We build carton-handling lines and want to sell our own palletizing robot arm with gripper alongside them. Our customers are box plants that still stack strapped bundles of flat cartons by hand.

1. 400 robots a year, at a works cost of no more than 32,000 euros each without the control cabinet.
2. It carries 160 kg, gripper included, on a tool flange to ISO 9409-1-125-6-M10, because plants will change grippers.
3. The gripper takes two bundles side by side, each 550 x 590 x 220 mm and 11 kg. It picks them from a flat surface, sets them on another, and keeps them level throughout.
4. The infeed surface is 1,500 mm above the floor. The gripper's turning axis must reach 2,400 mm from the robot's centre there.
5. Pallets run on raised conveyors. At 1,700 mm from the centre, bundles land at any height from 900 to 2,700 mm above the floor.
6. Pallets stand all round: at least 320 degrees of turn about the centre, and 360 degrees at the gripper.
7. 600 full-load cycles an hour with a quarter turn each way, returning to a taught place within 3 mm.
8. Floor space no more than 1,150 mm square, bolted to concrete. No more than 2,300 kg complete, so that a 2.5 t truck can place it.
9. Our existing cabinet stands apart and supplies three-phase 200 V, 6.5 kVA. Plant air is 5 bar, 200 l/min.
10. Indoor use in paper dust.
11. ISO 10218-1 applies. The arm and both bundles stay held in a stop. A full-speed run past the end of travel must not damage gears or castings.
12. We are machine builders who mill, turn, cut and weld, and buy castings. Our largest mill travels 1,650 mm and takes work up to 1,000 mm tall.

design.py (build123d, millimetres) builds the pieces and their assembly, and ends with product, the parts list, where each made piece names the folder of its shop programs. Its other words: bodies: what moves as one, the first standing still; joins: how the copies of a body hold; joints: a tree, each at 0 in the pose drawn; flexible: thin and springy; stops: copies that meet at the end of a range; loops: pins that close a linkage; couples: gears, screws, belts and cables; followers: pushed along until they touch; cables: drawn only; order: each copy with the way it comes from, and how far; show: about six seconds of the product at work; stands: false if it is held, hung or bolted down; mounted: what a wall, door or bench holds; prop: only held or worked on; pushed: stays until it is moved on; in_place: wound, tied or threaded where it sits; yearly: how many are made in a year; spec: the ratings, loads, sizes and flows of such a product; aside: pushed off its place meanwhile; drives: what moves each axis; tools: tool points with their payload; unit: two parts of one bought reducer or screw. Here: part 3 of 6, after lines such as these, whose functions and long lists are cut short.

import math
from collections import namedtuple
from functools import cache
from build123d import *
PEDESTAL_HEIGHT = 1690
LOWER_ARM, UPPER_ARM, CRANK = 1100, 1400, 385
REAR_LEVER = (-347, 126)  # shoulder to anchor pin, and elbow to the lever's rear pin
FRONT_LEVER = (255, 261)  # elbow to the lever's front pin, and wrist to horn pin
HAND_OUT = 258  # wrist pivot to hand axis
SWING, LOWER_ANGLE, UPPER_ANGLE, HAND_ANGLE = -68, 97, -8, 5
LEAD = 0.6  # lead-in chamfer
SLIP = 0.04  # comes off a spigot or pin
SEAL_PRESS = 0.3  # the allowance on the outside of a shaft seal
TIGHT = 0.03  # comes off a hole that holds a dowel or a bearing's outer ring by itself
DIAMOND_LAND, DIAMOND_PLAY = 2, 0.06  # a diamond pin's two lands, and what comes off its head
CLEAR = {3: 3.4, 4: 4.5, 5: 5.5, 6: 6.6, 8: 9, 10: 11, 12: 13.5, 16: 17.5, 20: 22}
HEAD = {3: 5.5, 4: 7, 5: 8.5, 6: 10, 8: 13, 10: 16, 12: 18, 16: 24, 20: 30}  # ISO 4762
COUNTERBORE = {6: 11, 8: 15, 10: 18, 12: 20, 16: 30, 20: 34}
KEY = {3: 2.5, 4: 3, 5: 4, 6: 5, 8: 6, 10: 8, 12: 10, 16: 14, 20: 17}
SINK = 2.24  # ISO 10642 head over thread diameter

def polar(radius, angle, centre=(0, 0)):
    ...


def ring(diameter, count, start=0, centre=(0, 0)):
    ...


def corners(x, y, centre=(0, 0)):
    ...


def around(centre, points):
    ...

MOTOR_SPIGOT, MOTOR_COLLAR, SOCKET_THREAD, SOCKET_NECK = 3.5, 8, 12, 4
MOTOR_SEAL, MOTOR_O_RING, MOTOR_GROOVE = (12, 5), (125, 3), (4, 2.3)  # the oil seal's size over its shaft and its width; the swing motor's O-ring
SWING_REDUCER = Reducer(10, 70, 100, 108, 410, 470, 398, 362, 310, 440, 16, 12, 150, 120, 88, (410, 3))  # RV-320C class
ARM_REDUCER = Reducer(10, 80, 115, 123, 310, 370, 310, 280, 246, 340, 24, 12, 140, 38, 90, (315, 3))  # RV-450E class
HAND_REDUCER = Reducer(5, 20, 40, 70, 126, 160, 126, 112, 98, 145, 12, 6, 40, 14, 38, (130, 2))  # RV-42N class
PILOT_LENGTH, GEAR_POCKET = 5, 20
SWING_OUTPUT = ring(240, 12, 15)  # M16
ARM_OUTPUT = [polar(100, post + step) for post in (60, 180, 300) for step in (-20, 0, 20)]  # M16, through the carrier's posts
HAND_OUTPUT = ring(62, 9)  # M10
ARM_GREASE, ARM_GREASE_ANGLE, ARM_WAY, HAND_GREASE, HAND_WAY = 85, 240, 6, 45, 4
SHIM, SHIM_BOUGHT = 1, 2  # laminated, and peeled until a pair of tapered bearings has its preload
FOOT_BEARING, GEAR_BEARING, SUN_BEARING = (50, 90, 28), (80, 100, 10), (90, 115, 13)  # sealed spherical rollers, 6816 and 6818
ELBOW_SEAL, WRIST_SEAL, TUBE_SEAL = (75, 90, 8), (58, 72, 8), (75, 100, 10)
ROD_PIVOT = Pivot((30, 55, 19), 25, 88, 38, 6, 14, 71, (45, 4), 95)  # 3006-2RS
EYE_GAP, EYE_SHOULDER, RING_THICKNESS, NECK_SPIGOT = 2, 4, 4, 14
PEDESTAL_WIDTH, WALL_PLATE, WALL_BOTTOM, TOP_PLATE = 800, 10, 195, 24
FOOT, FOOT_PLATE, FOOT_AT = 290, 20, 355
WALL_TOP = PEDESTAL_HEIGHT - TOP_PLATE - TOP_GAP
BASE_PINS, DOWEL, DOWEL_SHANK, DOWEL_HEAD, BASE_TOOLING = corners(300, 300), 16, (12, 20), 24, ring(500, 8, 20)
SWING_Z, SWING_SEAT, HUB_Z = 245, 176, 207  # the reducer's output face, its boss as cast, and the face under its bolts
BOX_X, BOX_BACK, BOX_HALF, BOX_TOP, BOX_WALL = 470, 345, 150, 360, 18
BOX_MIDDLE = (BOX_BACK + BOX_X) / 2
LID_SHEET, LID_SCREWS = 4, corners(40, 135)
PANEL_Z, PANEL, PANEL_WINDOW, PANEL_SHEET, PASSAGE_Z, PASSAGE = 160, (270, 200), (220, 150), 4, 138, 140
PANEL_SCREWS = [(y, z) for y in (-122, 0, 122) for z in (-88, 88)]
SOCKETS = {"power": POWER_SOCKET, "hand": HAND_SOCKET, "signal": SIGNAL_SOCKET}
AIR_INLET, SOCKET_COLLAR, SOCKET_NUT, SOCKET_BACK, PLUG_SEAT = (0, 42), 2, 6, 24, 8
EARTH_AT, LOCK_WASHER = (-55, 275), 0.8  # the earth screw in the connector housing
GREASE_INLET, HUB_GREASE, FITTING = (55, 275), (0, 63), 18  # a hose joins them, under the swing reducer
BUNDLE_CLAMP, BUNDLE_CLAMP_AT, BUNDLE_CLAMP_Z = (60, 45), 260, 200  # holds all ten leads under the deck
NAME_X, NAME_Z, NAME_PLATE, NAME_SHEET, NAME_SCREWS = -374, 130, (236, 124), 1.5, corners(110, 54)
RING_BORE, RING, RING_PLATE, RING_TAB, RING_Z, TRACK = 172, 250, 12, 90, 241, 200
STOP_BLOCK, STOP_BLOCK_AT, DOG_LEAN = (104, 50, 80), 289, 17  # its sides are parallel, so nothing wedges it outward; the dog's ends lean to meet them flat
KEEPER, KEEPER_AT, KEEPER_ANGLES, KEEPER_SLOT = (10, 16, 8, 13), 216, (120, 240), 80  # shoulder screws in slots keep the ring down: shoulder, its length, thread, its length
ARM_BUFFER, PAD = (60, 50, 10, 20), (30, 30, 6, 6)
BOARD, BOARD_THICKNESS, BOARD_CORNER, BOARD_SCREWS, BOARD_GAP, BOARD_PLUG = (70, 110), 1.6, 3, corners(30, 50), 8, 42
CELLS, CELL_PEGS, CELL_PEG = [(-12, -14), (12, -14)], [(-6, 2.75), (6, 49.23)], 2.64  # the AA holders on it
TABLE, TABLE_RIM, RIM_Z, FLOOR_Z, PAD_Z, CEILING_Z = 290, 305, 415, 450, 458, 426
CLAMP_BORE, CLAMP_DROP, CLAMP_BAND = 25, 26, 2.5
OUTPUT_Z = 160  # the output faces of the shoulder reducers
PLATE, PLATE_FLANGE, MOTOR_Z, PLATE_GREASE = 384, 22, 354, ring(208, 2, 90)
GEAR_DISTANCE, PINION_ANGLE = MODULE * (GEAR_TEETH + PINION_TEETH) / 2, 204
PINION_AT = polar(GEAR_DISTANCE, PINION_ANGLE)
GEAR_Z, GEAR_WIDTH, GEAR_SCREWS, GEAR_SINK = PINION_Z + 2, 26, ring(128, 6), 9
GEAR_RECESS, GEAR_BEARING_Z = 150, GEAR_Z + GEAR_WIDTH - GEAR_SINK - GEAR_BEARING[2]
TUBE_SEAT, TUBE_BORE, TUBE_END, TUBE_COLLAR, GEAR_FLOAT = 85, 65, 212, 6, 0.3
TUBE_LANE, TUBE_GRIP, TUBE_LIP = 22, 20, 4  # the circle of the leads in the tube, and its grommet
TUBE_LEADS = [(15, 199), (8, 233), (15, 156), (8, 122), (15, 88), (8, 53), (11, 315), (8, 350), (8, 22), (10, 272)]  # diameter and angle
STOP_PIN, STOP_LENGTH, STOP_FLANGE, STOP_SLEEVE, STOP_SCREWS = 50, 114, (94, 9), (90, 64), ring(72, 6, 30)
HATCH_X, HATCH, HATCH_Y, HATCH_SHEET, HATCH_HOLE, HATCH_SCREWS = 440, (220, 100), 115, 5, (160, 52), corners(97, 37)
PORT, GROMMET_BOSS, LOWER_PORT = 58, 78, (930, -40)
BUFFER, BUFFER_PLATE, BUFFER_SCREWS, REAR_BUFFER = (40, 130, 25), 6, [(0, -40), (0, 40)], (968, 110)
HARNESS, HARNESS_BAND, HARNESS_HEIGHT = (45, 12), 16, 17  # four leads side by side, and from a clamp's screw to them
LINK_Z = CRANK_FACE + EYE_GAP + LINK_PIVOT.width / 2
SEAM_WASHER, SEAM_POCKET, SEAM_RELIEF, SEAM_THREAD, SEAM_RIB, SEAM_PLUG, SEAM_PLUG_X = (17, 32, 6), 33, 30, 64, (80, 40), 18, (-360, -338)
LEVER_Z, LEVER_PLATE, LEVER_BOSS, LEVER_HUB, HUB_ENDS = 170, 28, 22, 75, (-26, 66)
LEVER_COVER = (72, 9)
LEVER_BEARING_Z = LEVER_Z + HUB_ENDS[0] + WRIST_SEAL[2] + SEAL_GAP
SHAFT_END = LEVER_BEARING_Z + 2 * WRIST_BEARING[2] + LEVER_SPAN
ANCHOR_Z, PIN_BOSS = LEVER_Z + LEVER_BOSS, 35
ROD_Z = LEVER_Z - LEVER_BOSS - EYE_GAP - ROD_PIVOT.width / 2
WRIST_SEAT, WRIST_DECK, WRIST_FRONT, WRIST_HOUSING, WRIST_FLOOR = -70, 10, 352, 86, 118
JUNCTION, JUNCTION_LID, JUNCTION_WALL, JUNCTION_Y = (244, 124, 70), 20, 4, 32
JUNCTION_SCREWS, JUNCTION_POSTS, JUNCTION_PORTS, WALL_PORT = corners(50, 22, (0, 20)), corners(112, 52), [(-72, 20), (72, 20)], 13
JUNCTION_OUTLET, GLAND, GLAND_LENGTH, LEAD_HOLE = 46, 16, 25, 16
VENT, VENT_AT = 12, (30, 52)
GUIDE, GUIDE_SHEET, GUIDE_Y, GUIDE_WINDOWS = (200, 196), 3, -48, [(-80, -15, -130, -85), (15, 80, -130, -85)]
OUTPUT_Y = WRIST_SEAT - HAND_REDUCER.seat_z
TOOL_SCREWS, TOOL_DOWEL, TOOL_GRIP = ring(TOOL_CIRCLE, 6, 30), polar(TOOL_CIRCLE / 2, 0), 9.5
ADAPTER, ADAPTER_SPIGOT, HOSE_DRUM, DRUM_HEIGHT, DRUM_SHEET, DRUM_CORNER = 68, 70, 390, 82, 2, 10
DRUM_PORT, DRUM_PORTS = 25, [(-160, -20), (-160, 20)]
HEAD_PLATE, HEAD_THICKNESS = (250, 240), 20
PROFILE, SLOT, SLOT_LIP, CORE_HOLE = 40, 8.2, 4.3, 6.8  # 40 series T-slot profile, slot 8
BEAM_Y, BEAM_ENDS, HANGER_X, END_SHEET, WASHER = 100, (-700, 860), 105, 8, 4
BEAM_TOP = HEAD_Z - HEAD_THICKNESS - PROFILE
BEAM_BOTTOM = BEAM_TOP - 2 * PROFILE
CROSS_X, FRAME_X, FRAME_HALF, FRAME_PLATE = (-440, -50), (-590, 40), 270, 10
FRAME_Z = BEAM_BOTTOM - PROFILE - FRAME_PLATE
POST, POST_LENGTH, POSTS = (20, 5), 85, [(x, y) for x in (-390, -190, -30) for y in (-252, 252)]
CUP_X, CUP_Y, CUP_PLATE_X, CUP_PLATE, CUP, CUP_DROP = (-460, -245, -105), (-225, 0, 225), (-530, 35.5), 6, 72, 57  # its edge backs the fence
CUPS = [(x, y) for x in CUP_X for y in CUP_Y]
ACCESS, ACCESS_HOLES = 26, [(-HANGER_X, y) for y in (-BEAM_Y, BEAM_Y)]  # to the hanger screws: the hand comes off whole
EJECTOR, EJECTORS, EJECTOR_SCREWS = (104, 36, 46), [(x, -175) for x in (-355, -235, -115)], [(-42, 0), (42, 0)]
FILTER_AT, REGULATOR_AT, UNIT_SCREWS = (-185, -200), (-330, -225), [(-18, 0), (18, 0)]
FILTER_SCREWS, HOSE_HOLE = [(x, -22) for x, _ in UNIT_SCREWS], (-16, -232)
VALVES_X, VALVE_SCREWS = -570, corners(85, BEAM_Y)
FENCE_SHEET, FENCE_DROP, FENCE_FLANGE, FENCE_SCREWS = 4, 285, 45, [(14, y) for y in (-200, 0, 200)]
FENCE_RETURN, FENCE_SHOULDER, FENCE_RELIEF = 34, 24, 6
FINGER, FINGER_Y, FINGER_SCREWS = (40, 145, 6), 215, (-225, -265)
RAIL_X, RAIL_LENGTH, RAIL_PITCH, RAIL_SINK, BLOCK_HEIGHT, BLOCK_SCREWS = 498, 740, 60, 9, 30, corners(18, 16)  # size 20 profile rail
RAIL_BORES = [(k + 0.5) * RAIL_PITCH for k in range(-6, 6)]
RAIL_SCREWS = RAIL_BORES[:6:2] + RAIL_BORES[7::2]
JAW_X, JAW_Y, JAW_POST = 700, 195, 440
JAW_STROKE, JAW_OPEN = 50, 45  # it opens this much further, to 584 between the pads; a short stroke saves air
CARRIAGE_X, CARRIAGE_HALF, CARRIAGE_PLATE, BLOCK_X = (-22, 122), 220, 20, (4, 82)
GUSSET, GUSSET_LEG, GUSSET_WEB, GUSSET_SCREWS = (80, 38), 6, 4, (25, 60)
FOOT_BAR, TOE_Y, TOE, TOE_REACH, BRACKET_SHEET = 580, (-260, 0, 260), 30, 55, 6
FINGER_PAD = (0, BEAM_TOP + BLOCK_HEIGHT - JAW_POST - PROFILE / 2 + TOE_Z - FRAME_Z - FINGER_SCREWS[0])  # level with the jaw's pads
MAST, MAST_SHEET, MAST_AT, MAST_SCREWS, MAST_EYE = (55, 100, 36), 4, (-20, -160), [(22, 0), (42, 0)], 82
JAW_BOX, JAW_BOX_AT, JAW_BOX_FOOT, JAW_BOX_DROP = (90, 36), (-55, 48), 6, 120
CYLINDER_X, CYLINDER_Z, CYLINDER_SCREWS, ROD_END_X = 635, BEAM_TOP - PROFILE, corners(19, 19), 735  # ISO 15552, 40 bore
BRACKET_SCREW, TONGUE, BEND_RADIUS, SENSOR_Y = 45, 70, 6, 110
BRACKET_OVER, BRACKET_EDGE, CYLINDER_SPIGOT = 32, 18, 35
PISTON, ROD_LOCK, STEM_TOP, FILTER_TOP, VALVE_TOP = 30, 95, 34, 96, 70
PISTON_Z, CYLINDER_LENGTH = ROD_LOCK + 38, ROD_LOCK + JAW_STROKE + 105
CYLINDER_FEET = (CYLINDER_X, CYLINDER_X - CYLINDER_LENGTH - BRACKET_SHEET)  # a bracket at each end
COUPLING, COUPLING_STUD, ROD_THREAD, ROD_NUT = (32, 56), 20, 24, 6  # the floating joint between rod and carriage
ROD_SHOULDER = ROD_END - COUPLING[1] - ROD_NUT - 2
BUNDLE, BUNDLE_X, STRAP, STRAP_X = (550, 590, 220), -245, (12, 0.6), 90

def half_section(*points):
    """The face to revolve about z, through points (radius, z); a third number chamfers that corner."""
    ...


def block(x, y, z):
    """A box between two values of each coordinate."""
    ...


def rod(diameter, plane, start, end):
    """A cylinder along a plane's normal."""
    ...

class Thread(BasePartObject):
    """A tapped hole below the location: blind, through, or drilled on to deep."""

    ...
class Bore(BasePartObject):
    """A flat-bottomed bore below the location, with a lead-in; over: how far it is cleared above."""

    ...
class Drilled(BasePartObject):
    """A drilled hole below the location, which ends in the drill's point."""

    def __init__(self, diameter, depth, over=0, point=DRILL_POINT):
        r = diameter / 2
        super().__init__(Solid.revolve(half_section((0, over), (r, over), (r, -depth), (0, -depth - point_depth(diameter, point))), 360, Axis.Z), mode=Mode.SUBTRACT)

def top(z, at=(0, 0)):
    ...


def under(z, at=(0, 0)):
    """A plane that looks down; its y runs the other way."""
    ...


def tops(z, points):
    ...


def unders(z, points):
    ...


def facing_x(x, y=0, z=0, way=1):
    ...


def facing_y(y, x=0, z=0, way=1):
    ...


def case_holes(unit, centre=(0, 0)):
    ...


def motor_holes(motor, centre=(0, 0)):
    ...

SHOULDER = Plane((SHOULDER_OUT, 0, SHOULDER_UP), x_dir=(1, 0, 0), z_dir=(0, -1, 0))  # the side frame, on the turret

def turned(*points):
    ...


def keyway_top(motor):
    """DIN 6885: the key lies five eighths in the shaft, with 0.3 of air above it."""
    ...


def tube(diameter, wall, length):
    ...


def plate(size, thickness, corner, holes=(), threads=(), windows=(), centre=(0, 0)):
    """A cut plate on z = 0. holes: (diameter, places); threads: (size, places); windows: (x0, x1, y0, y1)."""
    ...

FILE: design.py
def make_connector_panel():
    return plate(PANEL, PANEL_SHEET, 8, [(CLEAR[6], PANEL_SCREWS), *[(socket.thread + 0.5, socket.places) for socket in SOCKETS.values()], (16.5, [AIR_INLET])])


def make_name_plate():
    return plate(NAME_PLATE, NAME_SHEET, 6, [(CLEAR[4], NAME_SCREWS)])


def make_arm_hatch():
    return plate(HATCH, HATCH_SHEET, 10, [(CLEAR[6], HATCH_SCREWS)], [(5, [(0, 0)])])


def make_battery_board():
    return plate(BOARD, BOARD_THICKNESS, BOARD_CORNER, [(3.2, BOARD_SCREWS), (CELL_PEG, [at for cell in CELLS for at in around(cell, CELL_PEGS)])])


def make_stop_ring():
    """Turns on the base's boss, in grease, and carries the stop block on its tab"""
    with BuildPart() as piece:
        with BuildSketch() as outline:
            Circle(RING)
            Rectangle(STOP_BLOCK_AT + STOP_BLOCK[0] / 2, RING_TAB, align=(Align.MIN, Align.CENTER))
            tab = outline.vertices().filter_by(lambda v: abs(v.Y) > 1).group_by(Axis.X)
            fillet(tab[0], 30)
            fillet(outline.vertices().group_by(Axis.X)[-1], 12)
            Circle(RING_BORE + 0.5, mode=Mode.SUBTRACT)
            for angle in KEEPER_ANGLES:
                SlotArc(Edge.make_circle(KEEPER_AT, start_angle=angle - KEEPER_SLOT / 2, end_angle=angle + KEEPER_SLOT / 2), KEEPER[0] + 2, mode=Mode.SUBTRACT)
        extrude(amount=RING_PLATE)
    return piece.part


def make_hose_guide():
    """Behind the junction box; the hand's hose and cable are tied through its windows."""
    return plate(GUIDE, GUIDE_SHEET, 10, [(CLEAR[5], JUNCTION_SCREWS), (LEAD_HOLE, JUNCTION_PORTS)], (), GUIDE_WINDOWS, (0, GUIDE_Y))


HANGER_SCREWS = corners(HANGER_X, BEAM_Y)
FRAME_SCREWS = [(x, y) for x in CROSS_X for y in (-BEAM_Y, BEAM_Y)]

EJECTOR_HOLES = [at for ejector in EJECTORS for at in around(ejector, EJECTOR_SCREWS)]
UNIT_HOLES = around(FILTER_AT, FILTER_SCREWS) + around(REGULATOR_AT, UNIT_SCREWS)
BLOCKS = [(x, y) for y in (-BEAM_Y, BEAM_Y) for x in BLOCK_X]
BLOCK_HOLES = [at for centre in BLOCKS for at in around(centre, BLOCK_SCREWS)]
ROD_BRACKET_HOLES = [(ROD_END_X + BRACKET_SCREW - JAW_X, y) for y in (-20, 20)]
POST_HOLES = [(0, -JAW_Y), (0, JAW_Y)]
GUSSET_HOLES = [(PROFILE / 2 + x, y) for _, y in POST_HOLES for x in GUSSET_SCREWS]
MAST_HOLES = around(MAST_AT, MAST_SCREWS)
END_HOLES = corners(BEAM_Y, PROFILE / 2)


def make_head_plate():
    return plate(HEAD_PLATE, HEAD_THICKNESS, 8, [(CLEAR[10], TOOL_SCREWS), (ADAPTER_SPIGOT + 0.5, [(0, 0)])], [(8, HANGER_SCREWS)])


def make_frame_plate():
    windows = [(-565, -475, -230, 230), (-405, -85, -70, 70), (-405, -85, 130, 225)]
    return plate((FRAME_X[1] - FRAME_X[0], 2 * FRAME_HALF), FRAME_PLATE, 6, [(CLEAR[8], FRAME_SCREWS), (CLEAR[5], UNIT_HOLES), (LEAD_HOLE, [HOSE_HOLE]), (ACCESS, ACCESS_HOLES)],
                 [(8, POSTS), (5, EJECTOR_HOLES), (6, FENCE_SCREWS)], windows, (sum(FRAME_X) / 2, 0))


def make_cup_plate():
    windows = [(x0 + 35, x1 - 35, *ys) for x0, x1 in zip(CUP_X, CUP_X[1:]) for ys in ((-195, -30), (30, 195))]
    return plate((CUP_PLATE_X[1] - CUP_PLATE_X[0], 2 * FRAME_HALF), CUP_PLATE, 10, [(CLEAR[8], POSTS), (16.5, CUPS), (ACCESS, ACCESS_HOLES)], (), windows, (sum(CUP_PLATE_X) / 2, 0))


def make_beam_end():
    return plate((2 * BEAM_Y + PROFILE, 2 * PROFILE), END_SHEET, 3, [(CLEAR[8], END_HOLES)])


def make_carriage():
    return plate((CARRIAGE_X[1] - CARRIAGE_X[0], 2 * CARRIAGE_HALF), CARRIAGE_PLATE, 10, [(CLEAR[5], BLOCK_HOLES), (CLEAR[8], POST_HOLES)],
                 [(8, ROD_BRACKET_HOLES + GUSSET_HOLES), (5, MAST_HOLES)], centre=(sum(CARRIAGE_X) / 2, 0))


def make_finger():
    return plate(FINGER[:2], FINGER[2], 10, threads=[(5, [(0, z - FINGER_SCREWS[0]) for z in FINGER_SCREWS]), (PAD[2], [FINGER_PAD])], centre=(0, 20 - FINGER[1] / 2))


def angle_section(thickness, along, up):
    """A bent angle: its outer corner at the origin, one leg along x and one along y."""
    with BuildSketch() as section:
        Polygon((0, 0), (along, 0), (along, thickness), (thickness, thickness), (thickness, up), (0, up), align=None)
        fillet(section.vertices().sort_by_distance((0, 0, 0))[0], BEND_RADIUS + thickness)
        fillet(section.vertices().sort_by_distance((thickness, thickness, 0))[0], BEND_RADIUS)
    return section.sketch


BRACKET_RISE = CYLINDER_Z - BEAM_BOTTOM + BRACKET_SHEET  # from the bracket's underside to the cylinder's axis
ROD_DROP = BEAM_TOP + BLOCK_HEIGHT - CYLINDER_Z  # from the carriage to the cylinder's axis


def make_cylinder_bracket():
    with BuildPart() as bracket:
        extrude(Plane.XZ * angle_section(BRACKET_SHEET, BRACKET_SCREW, BRACKET_RISE + BRACKET_OVER), TONGUE / 2, both=True)
        with BuildSketch(top(0, (BRACKET_SCREW, 0))):
            Rectangle(PROFILE, 2 * BEAM_Y + PROFILE)
            with Locations((0, -BEAM_Y), (0, BEAM_Y)):
                Circle(CLEAR[8] / 2, mode=Mode.SUBTRACT)
        extrude(amount=BRACKET_SHEET)
        with BuildSketch(facing_x(0, 0, BRACKET_RISE)):
            Circle((CYLINDER_SPIGOT + 0.5) / 2)
            with Locations(*CYLINDER_SCREWS):
                Circle(CLEAR[6] / 2)
        extrude(amount=BRACKET_SHEET, mode=Mode.SUBTRACT)
    return bracket.part


def make_rod_bracket():
    with BuildPart() as bracket:
        extrude(Plane.XZ * angle_section(BRACKET_SHEET, BRACKET_SCREW + BRACKET_EDGE, ROD_DROP + BRACKET_EDGE), TONGUE / 2, both=True)
        with tops(BRACKET_SHEET, [(BRACKET_SCREW, y) for _, y in ROD_BRACKET_HOLES]):
            Drilled(CLEAR[8], BRACKET_SHEET)
        with Locations(facing_x(BRACKET_SHEET, 0, ROD_DROP)):
            Drilled(CLEAR[12], BRACKET_SHEET)
    return bracket.part


def make_cable_mast():
    """Holds the jaw's trailing cable above the guides."""
    with BuildPart() as mast:
        extrude(Plane.XZ * angle_section(MAST_SHEET, *MAST[:2]), MAST[2] / 2, both=True)
        with tops(MAST_SHEET, MAST_SCREWS):
            Drilled(CLEAR[5], MAST_SHEET)
        with Locations(facing_x(MAST_SHEET, 0, MAST_EYE)):
            Drilled(LEAD_HOLE, MAST_SHEET)
    return mast.part


def make_fence():
    """The blue side plate. Its outer face is x = 0, and it hangs from z = 0."""
    body = FRAME_HALF - FENCE_SHEET - BEND_RADIUS
    with BuildPart() as fence:
        extrude(Plane((0, 0, 0), x_dir=(-1, 0, 0), z_dir=(0, -1, 0)) * angle_section(FENCE_SHEET, FENCE_FLANGE, FENCE_DROP), body - FENCE_RELIEF, both=True)
        with BuildPart(mode=Mode.PRIVATE) as edge:
            extrude(Plane((-FENCE_SHEET, -FRAME_HALF, -FENCE_DROP), x_dir=(1, 0, 0)) * angle_section(FENCE_SHEET, FENCE_RETURN, 30), FENCE_DROP - FENCE_SHOULDER, dir=(0, 0, 1))
        add([edge.part, edge.part.mirror(Plane.XZ)])
        with tops(0, [(x - FRAME_X[1], y) for x, y in FENCE_SCREWS]):
            Drilled(CLEAR[6], FENCE_SHEET)
        with Locations(*[facing_x(0, y, z) for y in (-FINGER_Y, FINGER_Y) for z in FINGER_SCREWS]):
            Drilled(CLEAR[5], FENCE_SHEET)
    return fence.part


# ---------------------------------------------------------------- Standard parts
@cache
def make_screw(size, length, sunk=False):
    """ISO 4762, or ISO 10642 if sunk."""
    r, crown = size / 2, 0 if sunk else size
    head = [(r, r - SINK * r), (SINK * r, 0)] if sunk else [(r, 0), (HEAD[size] / 2, 0), (HEAD[size] / 2, size, size / 10)]
    with BuildPart() as screw:
        revolve(half_section((0, -length), (r, -length, min(0.6, 0.12 * size)), *head, (0, crown)), Axis.Z)
        with BuildSketch(top(crown)):
            RegularPolygon(KEY[size] / 2 * (0.8 if sunk else 1), 6, major_radius=False)
        extrude(amount=-0.5 * size, mode=Mode.SUBTRACT)
    return screw.part


def make_keeper_screw():
    """ISO 7379; z = 0 is the foot of its shoulder."""
    shoulder, high, thread, length = KEEPER
    with BuildPart() as piece:
        revolve(half_section((0, -length), (thread / 2, -length, LEAD), (thread / 2, 0), (shoulder / 2, 0), (shoulder / 2, high), (8, high), (8, high + 7, LEAD), (0, high + 7)), Axis.Z)
        with BuildSketch(top(high + 7)):
            RegularPolygon(2.5, 6, major_radius=False)
        extrude(amount=-4, mode=Mode.SUBTRACT)
    return piece.part


def make_thin_nut(size, flats, height=None):
    with BuildPart() as nut:
        with BuildSketch():
            RegularPolygon(flats / 2, 6, major_radius=False)
            Circle(size / 2, mode=Mode.SUBTRACT)
        extrude(amount=height or size / 2)
    return nut.part


def make_washer():
    """DIN 6340; it bridges a profile's slot."""
    return tube(23, 7.3, WASHER)


def make_shim(bore, outside):
    return tube(outside, (outside - bore) / 2 - 0.1, SHIM)


def make_end_cover():
    r, high = (LEVER_COVER[0] + SEAL_PRESS) / 2, LEVER_COVER[1]
    return turned((0, high), (r, high, LEAD), (r, 0, 0.3), (r - 1, 0), (r - 1, high - 1), (0, high - 1))


def make_buffer(diameter, length, stud, stud_length):
    return turned((0, -stud_length), (stud / 2, -stud_length, 0.5), (stud / 2, 0), (diameter / 2, 0), (diameter / 2, length, 4), (0, length))


def make_base_dowel():
    (shank, length), head = DOWEL_SHANK, DOWEL / 2 - 0.15
    return turned((0, -length), (shank / 2, -length, 1), (shank / 2, 0), (head, 0), (head, DOWEL_HEAD, 2), (0, DOWEL_HEAD))


def make_earth_washer():
    """Its teeth bite through the paint; drawn flat"""
    return tube(15, 3.3, LOCK_WASHER)


def make_dowel(diameter, length):
    return turned((0, 0), (diameter / 2, 0, 1), (diameter / 2, length, 1), (0, length))


def make_diamond_pin(diameter, length):
    """A dowel whose head bears at +y and -y only, and so takes up an error in the holes' distance along x."""
    r, head, land, seat = diameter / 2, (diameter - DIAMOND_PLAY) / 2, DIAMOND_LAND / 2, length / 2
    with BuildPart() as pin:
        revolve(half_section((0, 0), (r, 0, 1), (r, seat), (head, seat), (head, length, 1), (0, length)), Axis.Z)
        with BuildSketch(top(seat)):
            Circle(diameter)
            Polygon((0.75 * r, 0), (land, r), (-land, r), (-0.75 * r, 0), (-land, -r), (land, -r), align=None, mode=Mode.SUBTRACT)
        extrude(amount=seat, mode=Mode.SUBTRACT)
    return pin.part


def make_o_ring(bore, cord):
    with BuildPart() as piece:
        Torus((bore + cord) / 2, cord / 2)
    return piece.part


def make_shaft_seal(bore, outside, width, press=SEAL_PRESS):
    r, lip = (outside + press) / 2, bore / 2
    return turned((lip + 1, width), (r, width, 0.4), (r, 0, 0.4), (r - 1.5, 0), (r - 1.5, width - 2), (lip + 3, width - 2), (lip + 2.5, 1), (lip, 1.5), (lip, 2.5))


def make_taper_cup(bore, outside, width):
    """The outer ring of a tapered roller bearing, its back on z = 0."""
    r, high = outside / 2, (outside - bore) / 2
    return turned((r - 0.38 * high, 0), (r, 0, 1), (r, 0.76 * width, 0.3), (r - 0.14 * high, 0.76 * width))


def make_taper_cone(bore, outside, width):
    """The inner ring with its rollers, and the cage, which stands out behind the cup and in front of it."""
    r, high = bore / 2, (outside - bore) / 2
    cage = [(0.24, 0), (0.24, 1), (0.32, 1), (0.32, -2), (0.57, -2), (0.617, 0), (0.857, 0.76 * width), (0.87, width - 2), (0.55, width - 2), (0.55, width)]
    return turned((r, 0, 0.5), *[(r + share * high, z) for share, z in cage], (r, width, 1))


def make_ball_outer(bore, outside, width):
    r, high = outside / 2, (outside - bore) / 2
    land, race = r - 0.3 * high, r - 0.2 * high
    return turned((land, 0), (r, 0, LEAD), (r, width, LEAD), (land, width), (land, 0.8 * width), (race, 0.7 * width), (race, 0.3 * width), (land, 0.2 * width))


def make_ball_inner(bore, outside, width):
    """The inner ring with its balls or rollers, and its seals."""
    r, high = bore / 2, (outside - bore) / 2
    rim, land, race = r + 0.3 * high, r + 0.7 * high - 0.04, r + 0.8 * high - 0.04
    return turned((r, 0, LEAD), (rim, 0), (rim, 0.5), (land, 0.5), (land, 0.2 * width), (race, 0.3 * width), (race, 0.7 * width), (land, 0.8 * width),
                  (land, width - 0.5), (rim, width - 0.5), (rim, width), (r, width, LEAD))


def make_key(motor):
    """DIN 6885 A, on the +x side of the shaft, in the motor's coordinates."""
    width, high, length = motor.key
    with BuildPart() as key:
        with BuildSketch(facing_x(keyway_top(motor) - 0.3, 0, -(MOTOR_COLLAR + motor.shaft_length) / 2)):
            SlotOverall(length, width, rotation=90)
        extrude(amount=-high)
    return key.part


def make_grease_nipple():
    with BuildPart() as nipple:
        revolve(half_section((0, -7), (4, -7, 0.5), (4, 3), (2.2, 5), (2.2, 7), (3.3, 8.5), (2.2, 11), (0, 11)), Axis.Z)
        with BuildSketch():
            RegularPolygon(4.5, 6, major_radius=False)
        extrude(amount=3)
    return nipple.part


def make_grease_plug():
    with BuildPart() as plug:
        revolve(half_section((0, -8), (4, -8, 0.5), (4, 0), (6, 0), (6, 3, 0.5), (0, 3)), Axis.Z)
        with BuildSketch(top(3)):
            RegularPolygon(2, 6, major_radius=False)
        extrude(amount=-5, mode=Mode.SUBTRACT)
    return plug.part


def make_grease_fitting():
    with BuildPart() as fitting:
        revolve(half_section((0, -8), (4, -8, 0.5), (4, 0), (5.5, 0), (5.5, FITTING, 1), (0, FITTING)), Axis.Z)
        with BuildSketch():
            RegularPolygon(6, 6, major_radius=False)
        extrude(amount=6)
        Hole(2)
    return fitting.part


def make_floor_anchor():
    """What stands above the floor: stud, washer and nut."""
    with BuildPart() as anchor:
        revolve(half_section((0, -FOOT_PLATE), (10, -FOOT_PLATE), (10, 0), (18.5, 0), (18.5, 3), (10, 3), (10, 30, 1), (0, 30)), Axis.Z)
        with BuildSketch(top(3)):
            RegularPolygon(15, 6, major_radius=False)
        extrude(amount=18)
    return anchor.part


def make_slot_nut(size):
    """Lies in a slot along x, under a face at z = 0."""
    side = [(3.9, -1.3), (3.9, -SLOT_LIP), (6.8, -SLOT_LIP), (6.8, -8.5), (4.8, -10.5)]
    with BuildPart() as nut:
        with BuildSketch(Plane.YZ):
            Polygon(*side, *[(-y, z) for y, z in side[::-1]], align=None)
        extrude(amount=11, both=True)
        Hole(size / 2)
    return nut.part


# ---------------------------------------------------------------- Servo motors: the flange is z = 0, the shaft points to -z, the sockets to -y
def motor_stations(motor):
    """Where the stator's stack begins and ends, and where the brake and the rear bearing begin."""
    rear = motor.body - motor.bearing[2] - 2
    return motor.bearing[2] + 0.08 * motor.body, 0.62 * rear + motor.bearing[2] * 0.6, 0.8 * rear, rear


def power_socket(motor):
    return facing_y(2 - motor.square / 2 - SOCKET_NECK, *motor.power_at, -1)


def signal_socket(motor):
    return facing_y(-motor.cap / 2 - SOCKET_NECK, 0, (motor.body + motor.length) / 2, -1)


def make_motor_frame(motor):
    half, notch = motor.square / 2 - 2, motor.circle / 8 ** 0.5 - HEAD[motor.screw] / 2 - 4
    (bore, outside, width), rear, seal = motor.bearing, motor_stations(motor)[3], (motor.bearing[0] + MOTOR_SEAL[0]) / 2
    with BuildPart() as frame:
        with BuildSketch() as flange:
            Rectangle(motor.square, motor.square)
            chamfer(flange.vertices(), motor.square / 16)
            with Locations(*motor_holes(motor)):
                Circle(CLEAR[motor.screw] / 2, mode=Mode.SUBTRACT)
        extrude(amount=motor.flange)
        with BuildSketch(top(motor.flange)) as body:
            RectangleRounded(2 * half, 2 * notch, 5)
            RectangleRounded(2 * notch, 2 * half, 5)
        extrude(amount=motor.body - motor.flange)
        revolve(half_section((0, 0), (0, -MOTOR_SPIGOT), ((motor.spigot - SLIP) / 2, -MOTOR_SPIGOT, LEAD), ((motor.spigot - SLIP) / 2, 0)), Axis.Z)
        add(rod(motor.power, power_socket(motor), -SOCKET_NECK - 2, SOCKET_THREAD))
        revolve(half_section((0, -5), (seal, -5), (seal, 2), (outside / 2, 2), (outside / 2, width + 2), (motor.stator / 2, width + 2), (motor.stator / 2, rear),
                             (outside / 2, rear), (outside / 2, rear + width), (bore / 2 + 2, rear + width), (bore / 2 + 2, motor.body), (0, motor.body)), Axis.Z, mode=Mode.SUBTRACT)
    return frame.part


def make_motor_stator(motor):
    """The stack with its end windings."""
    (start, end, _, _), r, gap = motor_stations(motor), motor.stator / 2, motor.rotor / 2 + 0.5
    turn = 0.05 * motor.body
    return turned((gap, start), (gap + 3, start), (gap + 3, start - turn, 2), (r - 5, start - turn, 2), (r - 5, start), (r, start), (r, end), (r - 5, end),
                  (r - 5, end + turn, 2), (gap + 3, end + turn, 2), (gap + 3, end), (gap, end))


def make_motor_rotor(motor):
    (start, end, _, rear), (bore, _, width) = motor_stations(motor), motor.bearing
    journal, tip, shoulder = (bore - SLIP) / 2, (motor.shaft - SLIP) / 2, bore / 2 + 3
    with BuildPart() as rotor:
        revolve(half_section((0, -motor.shaft_length), (tip, -motor.shaft_length, 1), (tip, -MOTOR_COLLAR), (journal, -MOTOR_COLLAR), (journal, width + 2.05), (shoulder, width + 2.05),
                             (shoulder, start), (motor.rotor / 2, start), (motor.rotor / 2, end), (shoulder, end), (shoulder, rear - 0.05), (journal, rear - 0.05),
                             (journal, rear + width), (6, rear + width), (6, motor.body + 20), (0, motor.body + 20)), Axis.Z)
        add(make_key(motor), mode=Mode.SUBTRACT)
        with unders(-motor.shaft_length, [(0, 0)]):
            Thread(motor.end, 2.5 * motor.end + 1)
    return rotor.part


def make_motor_bearing(motor):
    bore, outside, width = motor.bearing
    return turned((bore / 2, 0, LEAD), (outside / 2, 0, LEAD), (outside / 2, width, LEAD), (bore / 2, width, LEAD))


def make_motor_seal(motor):
    return make_shaft_seal(motor.bearing[0] - SLIP, motor.bearing[0] + MOTOR_SEAL[0], MOTOR_SEAL[1], 0)


def make_motor_brake(motor):
    """Coil housing, armature and disc."""
    (_, _, start, rear), hub, r = motor_stations(motor), motor.bearing[0] / 2 + 3.5, motor.stator / 2
    return turned((hub, start), (r - 8, start), (r - 8, start + 3), (r - 14, start + 3), (r - 14, start + 6), (r, start + 6), (r, rear), (hub, rear))


def make_motor_encoder(motor):
    return turned((6.2, motor.body), (32, motor.body), (32, motor.body + 30, 2), (0, motor.body + 30), (0, motor.body + 21), (6.2, motor.body + 21))


def make_motor_cap(motor):
    r = motor.cap / 2
    with BuildPart() as piece:
        revolve(half_section((r - 4, motor.body), (r, motor.body), (r, motor.length, 12), (0, motor.length), (0, motor.length - 4), (r - 4, motor.length - 4, 10)), Axis.Z)
        add(rod(motor.signal, signal_socket(motor), -SOCKET_NECK - 2, SOCKET_THREAD))
    return piece.part


def make_plug(thread, angled=False):
    """A keyed circular plug on its socket's thread; an angled one leads its cable toward +y."""
    r, (reach, exit_y) = thread / 2 + 4, plug_exit(thread, angled)
    with BuildPart() as plug:
        if angled:
            revolve(half_section((0, 0.5), (r, 0.5, 1), (r, 16, 1), (r - 3, 16), (r - 3, reach + r - 3, 4), (0, reach + r - 3)), Axis.Z)
            add(rod(thread - 2, facing_y(0, 0, reach), 0, exit_y))
        else:
            revolve(half_section((0, 0.5), (r, 0.5, 1), (r, 20, 1), (r - 2, 20), (r - 2, 0.65 * reach), (r - 7, reach), (0, reach)), Axis.Z)
        add(rod(thread, top(0), 0, SOCKET_THREAD), mode=Mode.SUBTRACT)
    return plug.part


def plug_exit(thread, angled):
    """Where a plug's cable leaves: along the plug, and across it."""
    return (18 + thread / 2, 1.4 * thread) if angled else (2.6 * thread, 0)


# ---------------------------------------------------------------- Cycloidal reducers
def reducer_stations(unit):
    """The carrier's flange diameter, and along z: the lower bearing, the bearings' width, the carrier's far end."""
    end = unit.top - GEAR_POCKET
    start = 2 * unit.body_z
    return (unit.bore + unit.core) / 2, start, (end - start) // 4, end


def make_reducer_case(unit):
    middle, start, width, end = reducer_stations(unit)
    r, body, spigot = unit.bore / 2, (unit.body - SLIP) / 2, (unit.spigot - SLIP) / 2
    groove, cord = sum(unit.o_ring) / 2, unit.o_ring[1]
    with BuildPart() as case:
        revolve(half_section((r, unit.body_z), (body, unit.body_z, 1), (body, unit.flange_z), (unit.flange / 2, unit.flange_z, 1), (unit.flange / 2, unit.seat_z, 1), (spigot, unit.seat_z),
                             (spigot, unit.top, 1), (r, unit.top), (r, end - width), (middle / 2, end - width), (middle / 2, start + width), (r, start + width)), Axis.Z)
        for z, way in [(unit.seat_z, -1), (unit.flange_z, 1)][:2 if unit is ARM_REDUCER else 1]:
            revolve(half_section(*[(groove + i * 0.67 * cord, z + j * way * 0.77 * cord) for i, j in ((-1, 0), (1, 0), (1, 1), (-1, 1))]), Axis.Z, mode=Mode.SUBTRACT)
        with tops(unit.seat_z, case_holes(unit)):
            Bore(CLEAR[unit.screw], unit.seat_z - unit.flange_z, 0)
    return case.part


def make_reducer_bearing(unit):
    width = reducer_stations(unit)[2]
    return turned((unit.core / 2 + 0.03, 0, 1), (unit.bore / 2, 0, 1), (unit.bore / 2, width, 1), (unit.core / 2 + 0.03, width, 1))


def make_reducer_seal(unit):
    land = reducer_stations(unit)[0]
    return make_shaft_seal(land - 0.14 * (unit.bore - land), unit.bore, unit.body_z - 1, 0)


def make_reducer_carrier(unit):
    """The output flange with its two lobed discs, three crank shafts and their spur gears."""
    middle, start, width, end = reducer_stations(unit)
    core, disc, lower, upper, pilot = unit.core / 2, middle / 2 - 1, start + width + 0.5, end - width - 0.5, (unit.pilot - SLIP) / 2
    between = (lower + upper) / 2
    with BuildPart() as carrier:
        revolve(half_section((0, -PILOT_LENGTH), (pilot, -PILOT_LENGTH, LEAD), (pilot, 0), (middle / 2, 0, LEAD), (middle / 2, start - 0.05), (core, start - 0.05), (core, lower), (disc, lower),
                             (disc, between - 0.5), (core, between - 0.5), (core, between + 0.5), (disc, between + 0.5), (disc, upper), (core, upper), (core, end), (0, end)), Axis.Z)
        for at in ring(unit.sun + unit.planet + 1, 3):
            add([rod(unit.planet / 3, top(end, at), 0, 3), rod(unit.planet, top(end, at), 2, GEAR_POCKET - 2)])
        if unit is SWING_REDUCER:
            Hole(TUBE_SEAL[1] / 2 + 2)
            with tops(end, [(0, 0)]):
                Bore(*SUN_BEARING[1:])
            with unders(0, SWING_OUTPUT):
                Thread(16, 28)
        else:
            with tops(end, [(0, 0)]):
                Bore(0.7 * unit.sun + 2, 16, 0)
        if unit is ARM_REDUCER:
            with tops(end, ARM_OUTPUT):
                Drilled(CLEAR[16], end)
            with tops(end, ring(2 * ARM_GREASE, 3, ARM_GREASE_ANGLE)):
                Bore(ARM_WAY, end, 0)
        if unit is HAND_REDUCER:
            with unders(0, HAND_OUTPUT):
                Thread(10, 19)
            with tops(end, [(-HAND_GREASE, 0)]):
                Bore(HAND_WAY, end, 0)
    return carrier.part


def make_input_gear(unit, motor, flange_z, seal):
    """The reducer's own input gear, bored and keyed for the motor's shaft."""
    start, end = unit.top - GEAR_POCKET + 0.5, flange_z - MOTOR_COLLAR
    bottom, hole = flange_z - motor.shaft_length - 1, CLEAR[motor.end] / 2
    with BuildPart() as gear:
        revolve(half_section((hole, start), (unit.sun / 2, start, LEAD), (unit.sun / 2, unit.top + 1), (seal[0] / 2, unit.top + 1, 1), (seal[0] / 2, end), (motor.shaft / 2, end, 0.3),
                             (motor.shaft / 2, bottom), (hole, bottom)), Axis.Z)
        add(block((0, keyway_top(motor)), (-motor.key[0] / 2, motor.key[0] / 2), (bottom + 2, end)), mode=Mode.SUBTRACT)
    return gear.part


def make_swing_input():
    """The hollow sun gear. It stands on the lower bearing, and its pilot centres the centre gear and carries the upper bearing's outer ring."""
    end, face, rim, sun = SWING_REDUCER.top - GEAR_POCKET, GEAR_Z - SWING_Z, GEAR_BEARING_Z - SWING_Z, SWING_REDUCER.sun / 2
    bore, journal, pilot, start = TUBE_SEAL[0] / 2 + 1.5, (SUN_BEARING[0] + TIGHT) / 2, (GEAR_BEARING[1] - TIGHT - SLIP) / 2, end - SUN_BEARING[2]
    with BuildPart() as gear:
        revolve(half_section((bore, start), (journal, start, LEAD), (journal, end), (journal + 3.5, end), (journal + 3.5, end + 1.5), (sun, end + 1.5, 1), (sun, SWING_REDUCER.top + 2),
                             (sun - 6, SWING_REDUCER.top + 2), (sun - 6, face - 16), (76, face - 16), (76, face, 1), (pilot, face), (pilot, rim, 0.4), (pilot - 2.8, rim),
                             (pilot - 2.8, face + 3), (bore, face + 3)), Axis.Z)
        with tops(face, GEAR_SCREWS):
            Thread(8, 16, through=True)
    return gear.part


# ---------------------------------------------------------------- Fittings of the arm
def make_stop_sleeve():
    bore, (outside, length) = 0.97 * STOP_PIN, STOP_SLEEVE
    return turned((bore / 2, 0), (outside / 2, 0, 3), (outside / 2, length, 3), (bore / 2, length))


def make_elbow_buffer(sizes):
    with BuildPart() as pad:
        add(plate(sizes[:2], sizes[2], 6, [(CLEAR[8], BUFFER_SCREWS)]))
        fillet(pad.faces().sort_by(Axis.Z)[-1].outer_wire().edges(), 4)
        with tops(sizes[2], BUFFER_SCREWS):
            Bore(COUNTERBORE[8], sizes[2] - BUFFER_PLATE, 0)
    return pad.part


def make_grommet(blank=False):
    """Its slot grips the four leads of the harness."""
    r = PORT / 2 + 1
    with BuildPart() as grommet:
        revolve(half_section((0, -10), (r, -10, 2), (r, 0), (r + 6, 0), (r + 6, 6, 3), (0, 6)), Axis.Z)
        if not blank:
            with BuildSketch():
                SlotOverall(*HARNESS, rotation=90)
            extrude(amount=10, both=True, mode=Mode.SUBTRACT)
    return grommet.part


def make_tail_plug():
    """Hollow, so that it also goes over a screw's head; its closed end is z = 0."""
    r, bore = SEAM_POCKET / 2 + 0.7, HEAD[16] / 2 + 0.5
    return turned((0, 0), (0, -2), (bore, -2), (bore, -SEAM_PLUG), (r, -SEAM_PLUG, 1), (r, 0, 1))


def make_tube_grommet():
    """Split."""
    r = TUBE_BORE / 2 + 0.4
    with BuildPart() as grommet:
        revolve(half_section((0, -TUBE_GRIP), (r, -TUBE_GRIP, 1), (r, 0), (r + 6, 0), (r + 6, TUBE_LIP, 1), (0, TUBE_LIP)), Axis.Z)
        for diameter, angle in TUBE_LEADS:
            with Locations(polar(TUBE_LANE, angle)):
                Hole(diameter / 2)
    return grommet.part


def make_tube_bush():
    """Split, and fitted round the leads."""
    r, bore = TUBE_BORE / 2 + 0.4, TUBE_BORE / 2 - 2
    return turned((bore, -TUBE_GRIP, 0.8), (r, -TUBE_GRIP, 0.8), (r, 0), (r + 4, 0), (r + 4, TUBE_LIP, 1), (bore, TUBE_LIP, 3))


def make_drum_grommet():
    r = DRUM_PORT / 2 + 0.2
    return turned((r - 1, -DRUM_SHEET - 3), (r + 0.6, -DRUM_SHEET - 0.5), (r + 0.6, -DRUM_SHEET), (r, -DRUM_SHEET), (r, 0), (r + 3, 0), (r + 3, 3, 1), (r - 5, 3, 1), (r - 5, -DRUM_SHEET - 3))


def make_lead_grommet():
    r, bore, neck = LEAD_HOLE / 2 + 0.4, 5.3, JUNCTION_WALL + GUIDE_SHEET
    return turned((r, -neck, 0.8), (r, 0), (r + 2.5, 0), (r + 2.5, 2, 0.8), (bore, 2, 0.8), (bore, -neck))


def make_box_gland():
    with BuildPart() as gland:
        with BuildSketch():
            RegularPolygon(10, 6, major_radius=False)
        extrude(amount=GLAND_LENGTH - 7)
        revolve(half_section((0, -8), (GLAND / 2, -8, 0.6), (GLAND / 2, 0), (9.5, 0), (9.5, GLAND_LENGTH, 3), (0, GLAND_LENGTH)), Axis.Z)
        Hole(5.2)
    return gland.part


def make_box_vent():
    return turned((0, -8), (VENT / 2, -8, 0.6), (VENT / 2, 0), (9, 0), (9, 12, 2), (0, 12))


def make_harness_clamp():
    """A foot for one screw, and a band round four leads that lie side by side along y."""
    with BuildPart() as clamp:
        add(plate((32, 49), 3, 4, [(CLEAR[5], [(0, 0)])], centre=(7, 0)))
        with BuildSketch(facing_x(HARNESS_BAND - 6, 0, HARNESS_HEIGHT)):
            SlotOverall(49, 17)
            with Locations((0, -HARNESS_HEIGHT / 2)):
                Rectangle(30, HARNESS_HEIGHT - 4)
            SlotOverall(*HARNESS, mode=Mode.SUBTRACT)
        extrude(amount=12)
    return clamp.part


def make_cable_clamp(bore, drop):
    """A cushioned clip for cables along x, which lie this far beside its screw."""
    r = bore / 2 + CLAMP_BAND
    with BuildPart() as clamp:
        with BuildSketch(Plane.YZ):
            with Locations((-drop, r)):
                Circle(r)
            with Locations(((10 - drop) / 2, 1)):
                Rectangle(drop + 10, 2)
            with Locations((-drop, r)):
                Circle(bore / 2, mode=Mode.SUBTRACT)
        extrude(amount=9, both=True)
        Hole(CLEAR[6] / 2)
    return clamp.part


def make_base_socket(socket):
    """z = 0 is the panel's outer face."""
    r, end, back = socket.thread / 2, PLUG_SEAT + SOCKET_THREAD, -PANEL_SHEET - 6
    return turned((0, -SOCKET_BACK), (r - 2, -SOCKET_BACK, 1), (r - 2, back), (r + SOCKET_COLLAR, back, 1), (r + SOCKET_COLLAR, -PANEL_SHEET), (r, -PANEL_SHEET), (r, end), (0, end))


def make_socket_nut(socket):
    return make_thin_nut(socket.thread, socket.thread + 8, SOCKET_NUT)


def make_air_inlet():
    with BuildPart() as inlet:
        with BuildSketch():
            RegularPolygon(11, 6, major_radius=False)
        extrude(amount=7)
        add(rod(16, top(0), -22, 22))
        Hole(4)
    return inlet.part


def make_board_spacer():
    with BuildPart() as piece:
        with BuildSketch():
            RegularPolygon(2.75, 6, major_radius=False)
        extrude(amount=BOARD_GAP)
        add(rod(3, top(0), -LID_SHEET, 0))
        with tops(BOARD_GAP, [(0, 0)]):
            Thread(3, 6, through=True)
    return piece.part


def outlet_planes():
    return [facing_y(-JUNCTION[1] / 2, x, JUNCTION_OUTLET, -1) for x, _ in JUNCTION_PORTS]


VENT_PLANE = facing_x(JUNCTION[0] / 2, *VENT_AT)


def make_junction_box():
    wide, high, deep = JUNCTION
    with BuildPart() as box:
        add(plate((wide, high), deep, 6, [(CLEAR[5], JUNCTION_SCREWS), (LEAD_HOLE, JUNCTION_PORTS)]))
        with BuildSketch(top(JUNCTION_WALL)):
            RectangleRounded(wide - 2 * JUNCTION_WALL, high - 2 * JUNCTION_WALL, 3)
            with Locations(*JUNCTION_POSTS):
                Rectangle(16, 16, mode=Mode.SUBTRACT)
        extrude(amount=deep, mode=Mode.SUBTRACT)
        with tops(deep, JUNCTION_POSTS):
            Thread(4, 12)
        with Locations(*outlet_planes()):
            Drilled(GLAND, JUNCTION_WALL)
        with Locations(VENT_PLANE):
            Drilled(VENT, JUNCTION_WALL)
    return box.part


def make_junction_lid():
    with BuildPart() as lid:
        add(plate(JUNCTION[:2], JUNCTION_LID, 6, [(CLEAR[4], JUNCTION_POSTS)]))
        fillet(lid.faces().sort_by(Axis.Z)[-1].outer_wire().edges(), 3)
        with BuildSketch():
            RectangleRounded(JUNCTION[0] - 2 * JUNCTION_WALL, JUNCTION[1] - 2 * JUNCTION_WALL, 3)
            with Locations(*JUNCTION_POSTS):
                Rectangle(16, 16, mode=Mode.SUBTRACT)
        extrude(amount=JUNCTION_LID - JUNCTION_WALL, mode=Mode.SUBTRACT)
    return lid.part


def make_terminal_strip():
    with BuildPart() as strip:
        add(block((-36, 36), (-40, -14), (0, 7)))
        add([block((x - 2.8, x + 2.8), (-48, -6), (7, 44)) for x in range(-30, 31, 6)])
    return strip.part


# ---------------------------------------------------------------- Pneumatics and guides of the hand
def make_cup_stem():
    """A sprung level compensator, with a barb for its cup. It is drawn as one piece, at full length"""
    with BuildPart() as stem:
        revolve(half_section((2, -37), (4.2, -37), (5.6, -33), (5, -33), (5, -28), (9, -28), (9, -8), (8, -8), (8, 20, 0.6), (6, 20), (6, STEM_TOP, 1), (2, STEM_TOP)), Axis.Z)
        with BuildSketch():
            RegularPolygon(11, 6, major_radius=False)
            Circle(2, mode=Mode.SUBTRACT)
        extrude(amount=-8)
    return stem.part


def make_suction_cup():
    r = CUP / 2
    return turned((4.6, -28), (14, -28, 2), (14, -36), (r - 8, -41), (r - 17, -47), (r, 1.5 - CUP_DROP), (r, -CUP_DROP), (r - 3, -CUP_DROP), (r - 21, -47), (r - 14, -41.5), (12, -39), (4.6, -39))


def make_ejector():
    with BuildPart() as ejector:
        add(plate(EJECTOR[:2], 8, 3, [(CLEAR[5], EJECTOR_SCREWS)]))
        with BuildSketch(top(8)):
            RectangleRounded(EJECTOR[0] - 34, EJECTOR[1], 4)
        extrude(amount=EJECTOR[2] - 8)
    return ejector.part


def make_air_filter():
    with BuildPart() as bowl:
        revolve(half_section((0, 0), (52, 0, 2), (52, 14), (55, 14), (55, 88, 14), (14, 88), (14, FILTER_TOP), (0, FILTER_TOP)), Axis.Z)
        with unders(0, FILTER_SCREWS):
            Thread(5, 9)
    return bowl.part


def make_regulator():
    with BuildPart() as unit:
        add(plate((56, 50), 56, 4))
        revolve(half_section((0, 56), (20, 56), (20, 80), (15, 84), (15, 112, 3), (0, 112)), Axis.Z)
        add(rod(40, facing_y(-25, 0, 30, -1), 0, 16))
        with unders(0, UNIT_SCREWS):
            Thread(5, 9)
    return unit.part


def make_valve_block():
    with BuildPart() as valves:
        add(plate((190, 2 * BEAM_Y + 24), 10, 5, [(CLEAR[5], VALVE_SCREWS)]))
        add(block((-72, 72), (-80, 80), (10, 34)))
        add([block((x - 10, x + 10), (-92, 70), (34, VALVE_TOP)) for x in range(-60, 61, 24)])
    return valves.part


def rail_section(play):
    side = [(10 + play, -play), (10 + play, 5), (8 + play, 7), (8 + play, 11), (10 + play, 13), (10 + play, 18 + play)]
    with BuildSketch(Plane.YZ) as section:
        Polygon(*side, *[(-y, z) for y, z in side[::-1]], align=None)
    return section.sketch


def make_guide_rail():
    with BuildPart() as rail:
        extrude(rail_section(0), RAIL_LENGTH / 2, both=True)
        with tops(18, [(x, 0) for x in RAIL_BORES]):
            Bore(9.5, RAIL_SINK, 0)
            Drilled(CLEAR[5], 18)
    return rail.part

def make_guide_block():
    with BuildPart() as piece:
        add(block((-38, 38), (-22, 22), (4.5, BLOCK_HEIGHT)))
        extrude(rail_section(0.04), 40, both=True, mode=Mode.SUBTRACT)
        with tops(BLOCK_HEIGHT, BLOCK_SCREWS):
            Thread(5, 8)
    return piece.part


CYLINDER_THREADS = [face(z, at) for face, z in ((top, 0), (under, -CYLINDER_LENGTH)) for at in CYLINDER_SCREWS]


def make_cylinder_barrel():
    """The front face is z = 0, and the rod lock lies behind it."""
    with BuildPart() as barrel:
        with BuildSketch():
            RectangleRounded(54, 54, 7)
        extrude(amount=-CYLINDER_LENGTH)
        add(rod(CYLINDER_SPIGOT, top(0), 0, 18))
        add([rod(40, top(0), -PISTON_Z - PISTON - JAW_STROKE, -PISTON_Z), rod(16.06, top(0), -PISTON_Z, 20)], mode=Mode.SUBTRACT)
        with Locations(*CYLINDER_THREADS):
            Thread(6, 16)
    return barrel.part


def make_cylinder_rod():
    end, face = ROD_SHOULDER + ROD_THREAD, -PISTON_Z - JAW_OPEN
    return turned((0, face - PISTON), (19.97, face - PISTON), (19.97, face), (8, face), (8, ROD_SHOULDER), (6, ROD_SHOULDER), (6, end, 0.6), (0, end))


def make_rod_coupling():
    """Its stud swivels and floats in the body. It is drawn as one piece, with the stud's shoulder on z = 0"""
    r, length = COUPLING[0] / 2, COUPLING[1]
    with BuildPart() as coupling:
        revolve(half_section((0, -length), (10, -length, 1), (10, 20 - length), (r, 20 - length, 1), (r, -8, 1), (10, -8), (10, 0, 0.6), (6, 0), (6, COUPLING_STUD, 0.6), (0, COUPLING_STUD)), Axis.Z)
        with unders(-length, [(0, 0)]):
            Thread(12, COUPLING_STUD, through=True)
    return coupling.part


def make_gusset():
    """A die-cast corner bracket with two webs; its corner is the origin, and its legs lie along x and down z."""
    leg, wide = GUSSET
    with BuildPart() as gusset:
        with BuildSketch(Plane.XZ):
            Polygon((0, 0), (0, -leg), (GUSSET_LEG, -leg), (leg, -GUSSET_LEG), (leg, 0), align=None)
        extrude(amount=wide / 2, both=True)
        add(block((GUSSET_LEG, leg), (GUSSET_WEB - wide / 2, wide / 2 - GUSSET_WEB), (-leg, -GUSSET_LEG)), mode=Mode.SUBTRACT)
        with Locations(*[plane for at in GUSSET_SCREWS for plane in (under(-GUSSET_LEG, (at, 0)), facing_x(GUSSET_LEG, 0, -at))]):
            Drilled(CLEAR[8], GUSSET_LEG)
    return gusset.part


def make_jaw_box():
    """The round junction box of the jaw's trailing cable, on a foot that lies along x."""
    (diameter, width), (x, z) = JAW_BOX, JAW_BOX_AT
    with BuildPart() as box:
        add(plate((90, width - 8), JAW_BOX_FOOT, 4, [(CLEAR[5], [(0, 0)])], centre=(-33, 0)))
        add(facing_y(-width / 2, x, z) * turned((0, 0), (diameter / 2, 0, 5), (diameter / 2, width, 5), (0, width)))
    return box.part


def make_load_sensor():
    with BuildPart() as sensor:
        add(plate((22, 52), 10, 3, [(CLEAR[5], [(0, 0)])], centre=(0, 16)))
        add(block((-11, 11), (12, 42), (10, 30)))
    return sensor.part


def make_carton_bundle():
    with BuildPart() as bundle:
        Box(*BUNDLE, align=(Align.CENTER, Align.CENTER, Align.MAX))
    return bundle.part


def make_bundle_strap():
    (width, thickness), (_, long, high) = STRAP, BUNDLE
    with BuildPart() as strap:
        with BuildSketch(facing_x(0, 0, -high / 2)):
            Rectangle(long + 2 * thickness, high + 2 * thickness)
            Rectangle(long, high, mode=Mode.SUBTRACT)
        extrude(amount=width / 2, both=True)
    return strap.part


FLIP, ABOUT_FACE = Rot(180, 0, 0), Rot(0, 180, 0)
QUARTERS = [Rot(0, 0, turn) for turn in range(0, 360, 90)]
WALLS = [turn * facing_x(PEDESTAL_WIDTH / 2 - WALL_PLATE, 0, (WALL_TOP + WALL_BOTTOM) / 2).location for turn in QUARTERS]
ON_BASE = Pos(0, 0, PEDESTAL_HEIGHT)
ON_PANEL = ON_BASE * facing_x(BOX_X, 0, PANEL_Z).location
ON_NAME = ON_BASE * facing_x(NAME_X, 0, NAME_Z, -1).location
ON_LID = ON_BASE * Pos(BOX_MIDDLE, 0, BOX_TOP)
ON_EARTH = ON_BASE * facing_x(BOX_X, *EARTH_AT).location
ON_GREASE = ON_BASE * facing_x(BOX_X, *GREASE_INLET).location
ON_CLAMP = ON_BASE * under(BUNDLE_CLAMP_Z, (BUNDLE_CLAMP_AT, -BUNDLE_CLAMP[1])).location
ON_TURRET = ON_BASE * Rot(0, 0, SWING)
ON_GEAR = ON_TURRET * Rot(0, 0, PINION_ANGLE)
AT_SHOULDER = ON_TURRET * SHOULDER.location
AT_ELBOW = AT_SHOULDER * Pos(*polar(LOWER_ARM, LOWER_ANGLE))
AT_WRIST = AT_ELBOW * Pos(*polar(UPPER_ARM, UPPER_ANGLE))
ON_LOWER_ARM = AT_SHOULDER * Rot(0, 0, LOWER_ANGLE)
ON_FORK = ON_LOWER_ARM * Pos(LOWER_ARM, 0)
ON_HATCH = ON_LOWER_ARM * facing_y(HATCH_Y, HATCH_X).location
ON_CRANK = AT_SHOULDER * Rot(0, 0, UPPER_ANGLE + 180)
ON_UPPER_ARM = AT_ELBOW * Rot(0, 0, UPPER_ANGLE)
ON_LEVER = AT_ELBOW * Pos(0, 0, LEVER_Z)
ON_LINK = AT_SHOULDER * Pos(*polar(-CRANK, UPPER_ANGLE), LINK_Z) * Rot(0, 0, LOWER_ANGLE)
ON_BOW = AT_SHOULDER * Pos(*REAR_LEVER, ANCHOR_Z + EYE_GAP + ROD_PIVOT.width / 2) * Rot(0, 0, LOWER_ANGLE)
ON_ROD = AT_ELBOW * Pos(*FRONT_LEVER, ROD_Z) * Rot(0, 0, UPPER_ANGLE)
ON_DECK = AT_WRIST * Pos(HAND_OUT, 0, 0) * Rot(-90, 0, 0)
ON_JUNCTION = AT_WRIST * Pos(WRIST_FRONT + GUIDE_SHEET, JUNCTION_Y, 0) * Rot(0, 90, 0)
ON_HAND = ON_DECK * Rot(0, 0, HAND_ANGLE - SWING)
ON_CARRIAGE = ON_HAND * Pos(JAW_X, 0, BEAM_TOP + BLOCK_HEIGHT)
ON_FOOT_BAR = ON_CARRIAGE * Pos(0, 0, -JAW_POST - PROFILE / 2)
ON_MAST = ON_CARRIAGE * Pos(*MAST_AT, CARRIAGE_PLATE)
ON_JAW_BOX = ON_CARRIAGE * Plane((-PROFILE / 2, -JAW_Y, -JAW_BOX_DROP), x_dir=(0, 0, -1), z_dir=(-1, 0, 0)).location
ON_CYLINDER = ON_HAND * facing_x(CYLINDER_X, 0, CYLINDER_Z).location
ON_FENCE = ON_HAND * Pos(FRAME_X[1], 0, FRAME_Z)
CHEEKS = [AT_SHOULDER, AT_SHOULDER * ABOUT_FACE]  # right and left, z outward
EARS, WRIST_EARS = [ON_FORK, ON_FORK * FLIP], [AT_WRIST, AT_WRIST * FLIP]
SWING_MOTOR = ON_TURRET * Pos(*PINION_AT, PAD_Z) * Rot(0, 0, -90)
SWING_ROTOR = ON_GEAR * Pos(GEAR_DISTANCE, 0, PAD_Z)
MAIN_MOTORS = [SWING_MOTOR, *[cheek * Pos(0, 0, MOTOR_Z) for cheek in CHEEKS]]
WRIST_MOTOR = ON_DECK * Pos(0, 0, WRIST_DECK) * Rot(0, 0, -90)
SWING_CASE, HAND_CASE = ON_TURRET * Pos(0, 0, SWING_Z), ON_DECK * Pos(0, 0, OUTPUT_Y)
ARM_CASES = [cheek * Pos(0, 0, OUTPUT_Z) for cheek in CHEEKS]
LINK_EYES = [ON_LINK, ON_LINK * Pos(LOWER_ARM, 0) * ABOUT_FACE]  # on the crank and on the tail
BOW_EYES = [ON_BOW, ON_BOW * Pos(LOWER_ARM, 0)]  # on the turret and on the lever
ROD_EYES = [ON_ROD * FLIP, ON_ROD * Pos(UPPER_ARM, 0) * Rot(0, 0, 180)]  # on the lever and on the horn
LEVER_BEARINGS = [AT_ELBOW * Pos(0, 0, LEVER_BEARING_Z), AT_ELBOW * Pos(0, 0, SHAFT_END) * FLIP]
BEAM_FACES = [ON_HAND * facing_x(x, 0, BEAM_TOP - PROFILE, way).location for x, way in zip(BEAM_ENDS, (-1, 1))]
RAIL_HOLES = [(RAIL_X + x, y) for y in (-BEAM_Y, BEAM_Y) for x in RAIL_SCREWS]
VALVE_HOLES, TOES = around((VALVES_X, 0), VALVE_SCREWS), [(0, y) for y in TOE_Y]
BRACKET_HOLES = [(x + BRACKET_SCREW, y) for x in CYLINDER_FEET for y in (-BEAM_Y, BEAM_Y)]
GUSSET_NUTS = [ON_CARRIAGE * Plane((PROFILE / 2, y, -z), x_dir=(0, 0, 1), z_dir=(1, 0, 0)).location for _, y in POST_HOLES for z in GUSSET_SCREWS]
SENSORS = [(0, SENSOR_Y), (0, -SENSOR_Y)]
FINGERS = [ON_FENCE * facing_x(0, y, FINGER_SCREWS[0]).location for y in (-FINGER_Y, FINGER_Y)]


def up(frames, z=0, points=((0, 0),), turn=0):
    """Places at height z of one frame or several."""
    return [frame * Pos(x, y, z) * Rot(0, 0, turn) for frame in (frames if isinstance(frames, list) else [frames]) for x, y in points]


def down(frames, z=0, points=((0, 0),), turn=0):
    return [place * FLIP for place in up(frames, z, points, turn)]


def on(frame, *planes):
    """Places on planes of the piece that stands in this frame."""
    return [frame * plane.location for plane in planes]


def motor_parts(kind, motor, flanges, plug_turns):
    """What stands still of a servo motor, with its bolts and plugs."""
    parts = {f"{kind} {part}": flanges for part in ("frame", "stator", "brake", "encoder", "cap")}
    parts[f"{kind} bearing"] = [place for flange in flanges for z in (2, motor_stations(motor)[3]) for place in up(flange, z)]
    parts[f"{kind} bolt"] = up(flanges, motor.flange, motor_holes(motor))
    parts[f"{kind} seal"] = up(flanges, -MOTOR_SPIGOT)
    for flange, (plug, turn) in zip(flanges, plug_turns):
        for lead, socket in (("power", power_socket(motor)), ("encoder", signal_socket(motor))):
            parts.setdefault(f"{plug} {lead} plug", []).append(flange * socket.location * Rot(0, 0, turn))
    return parts
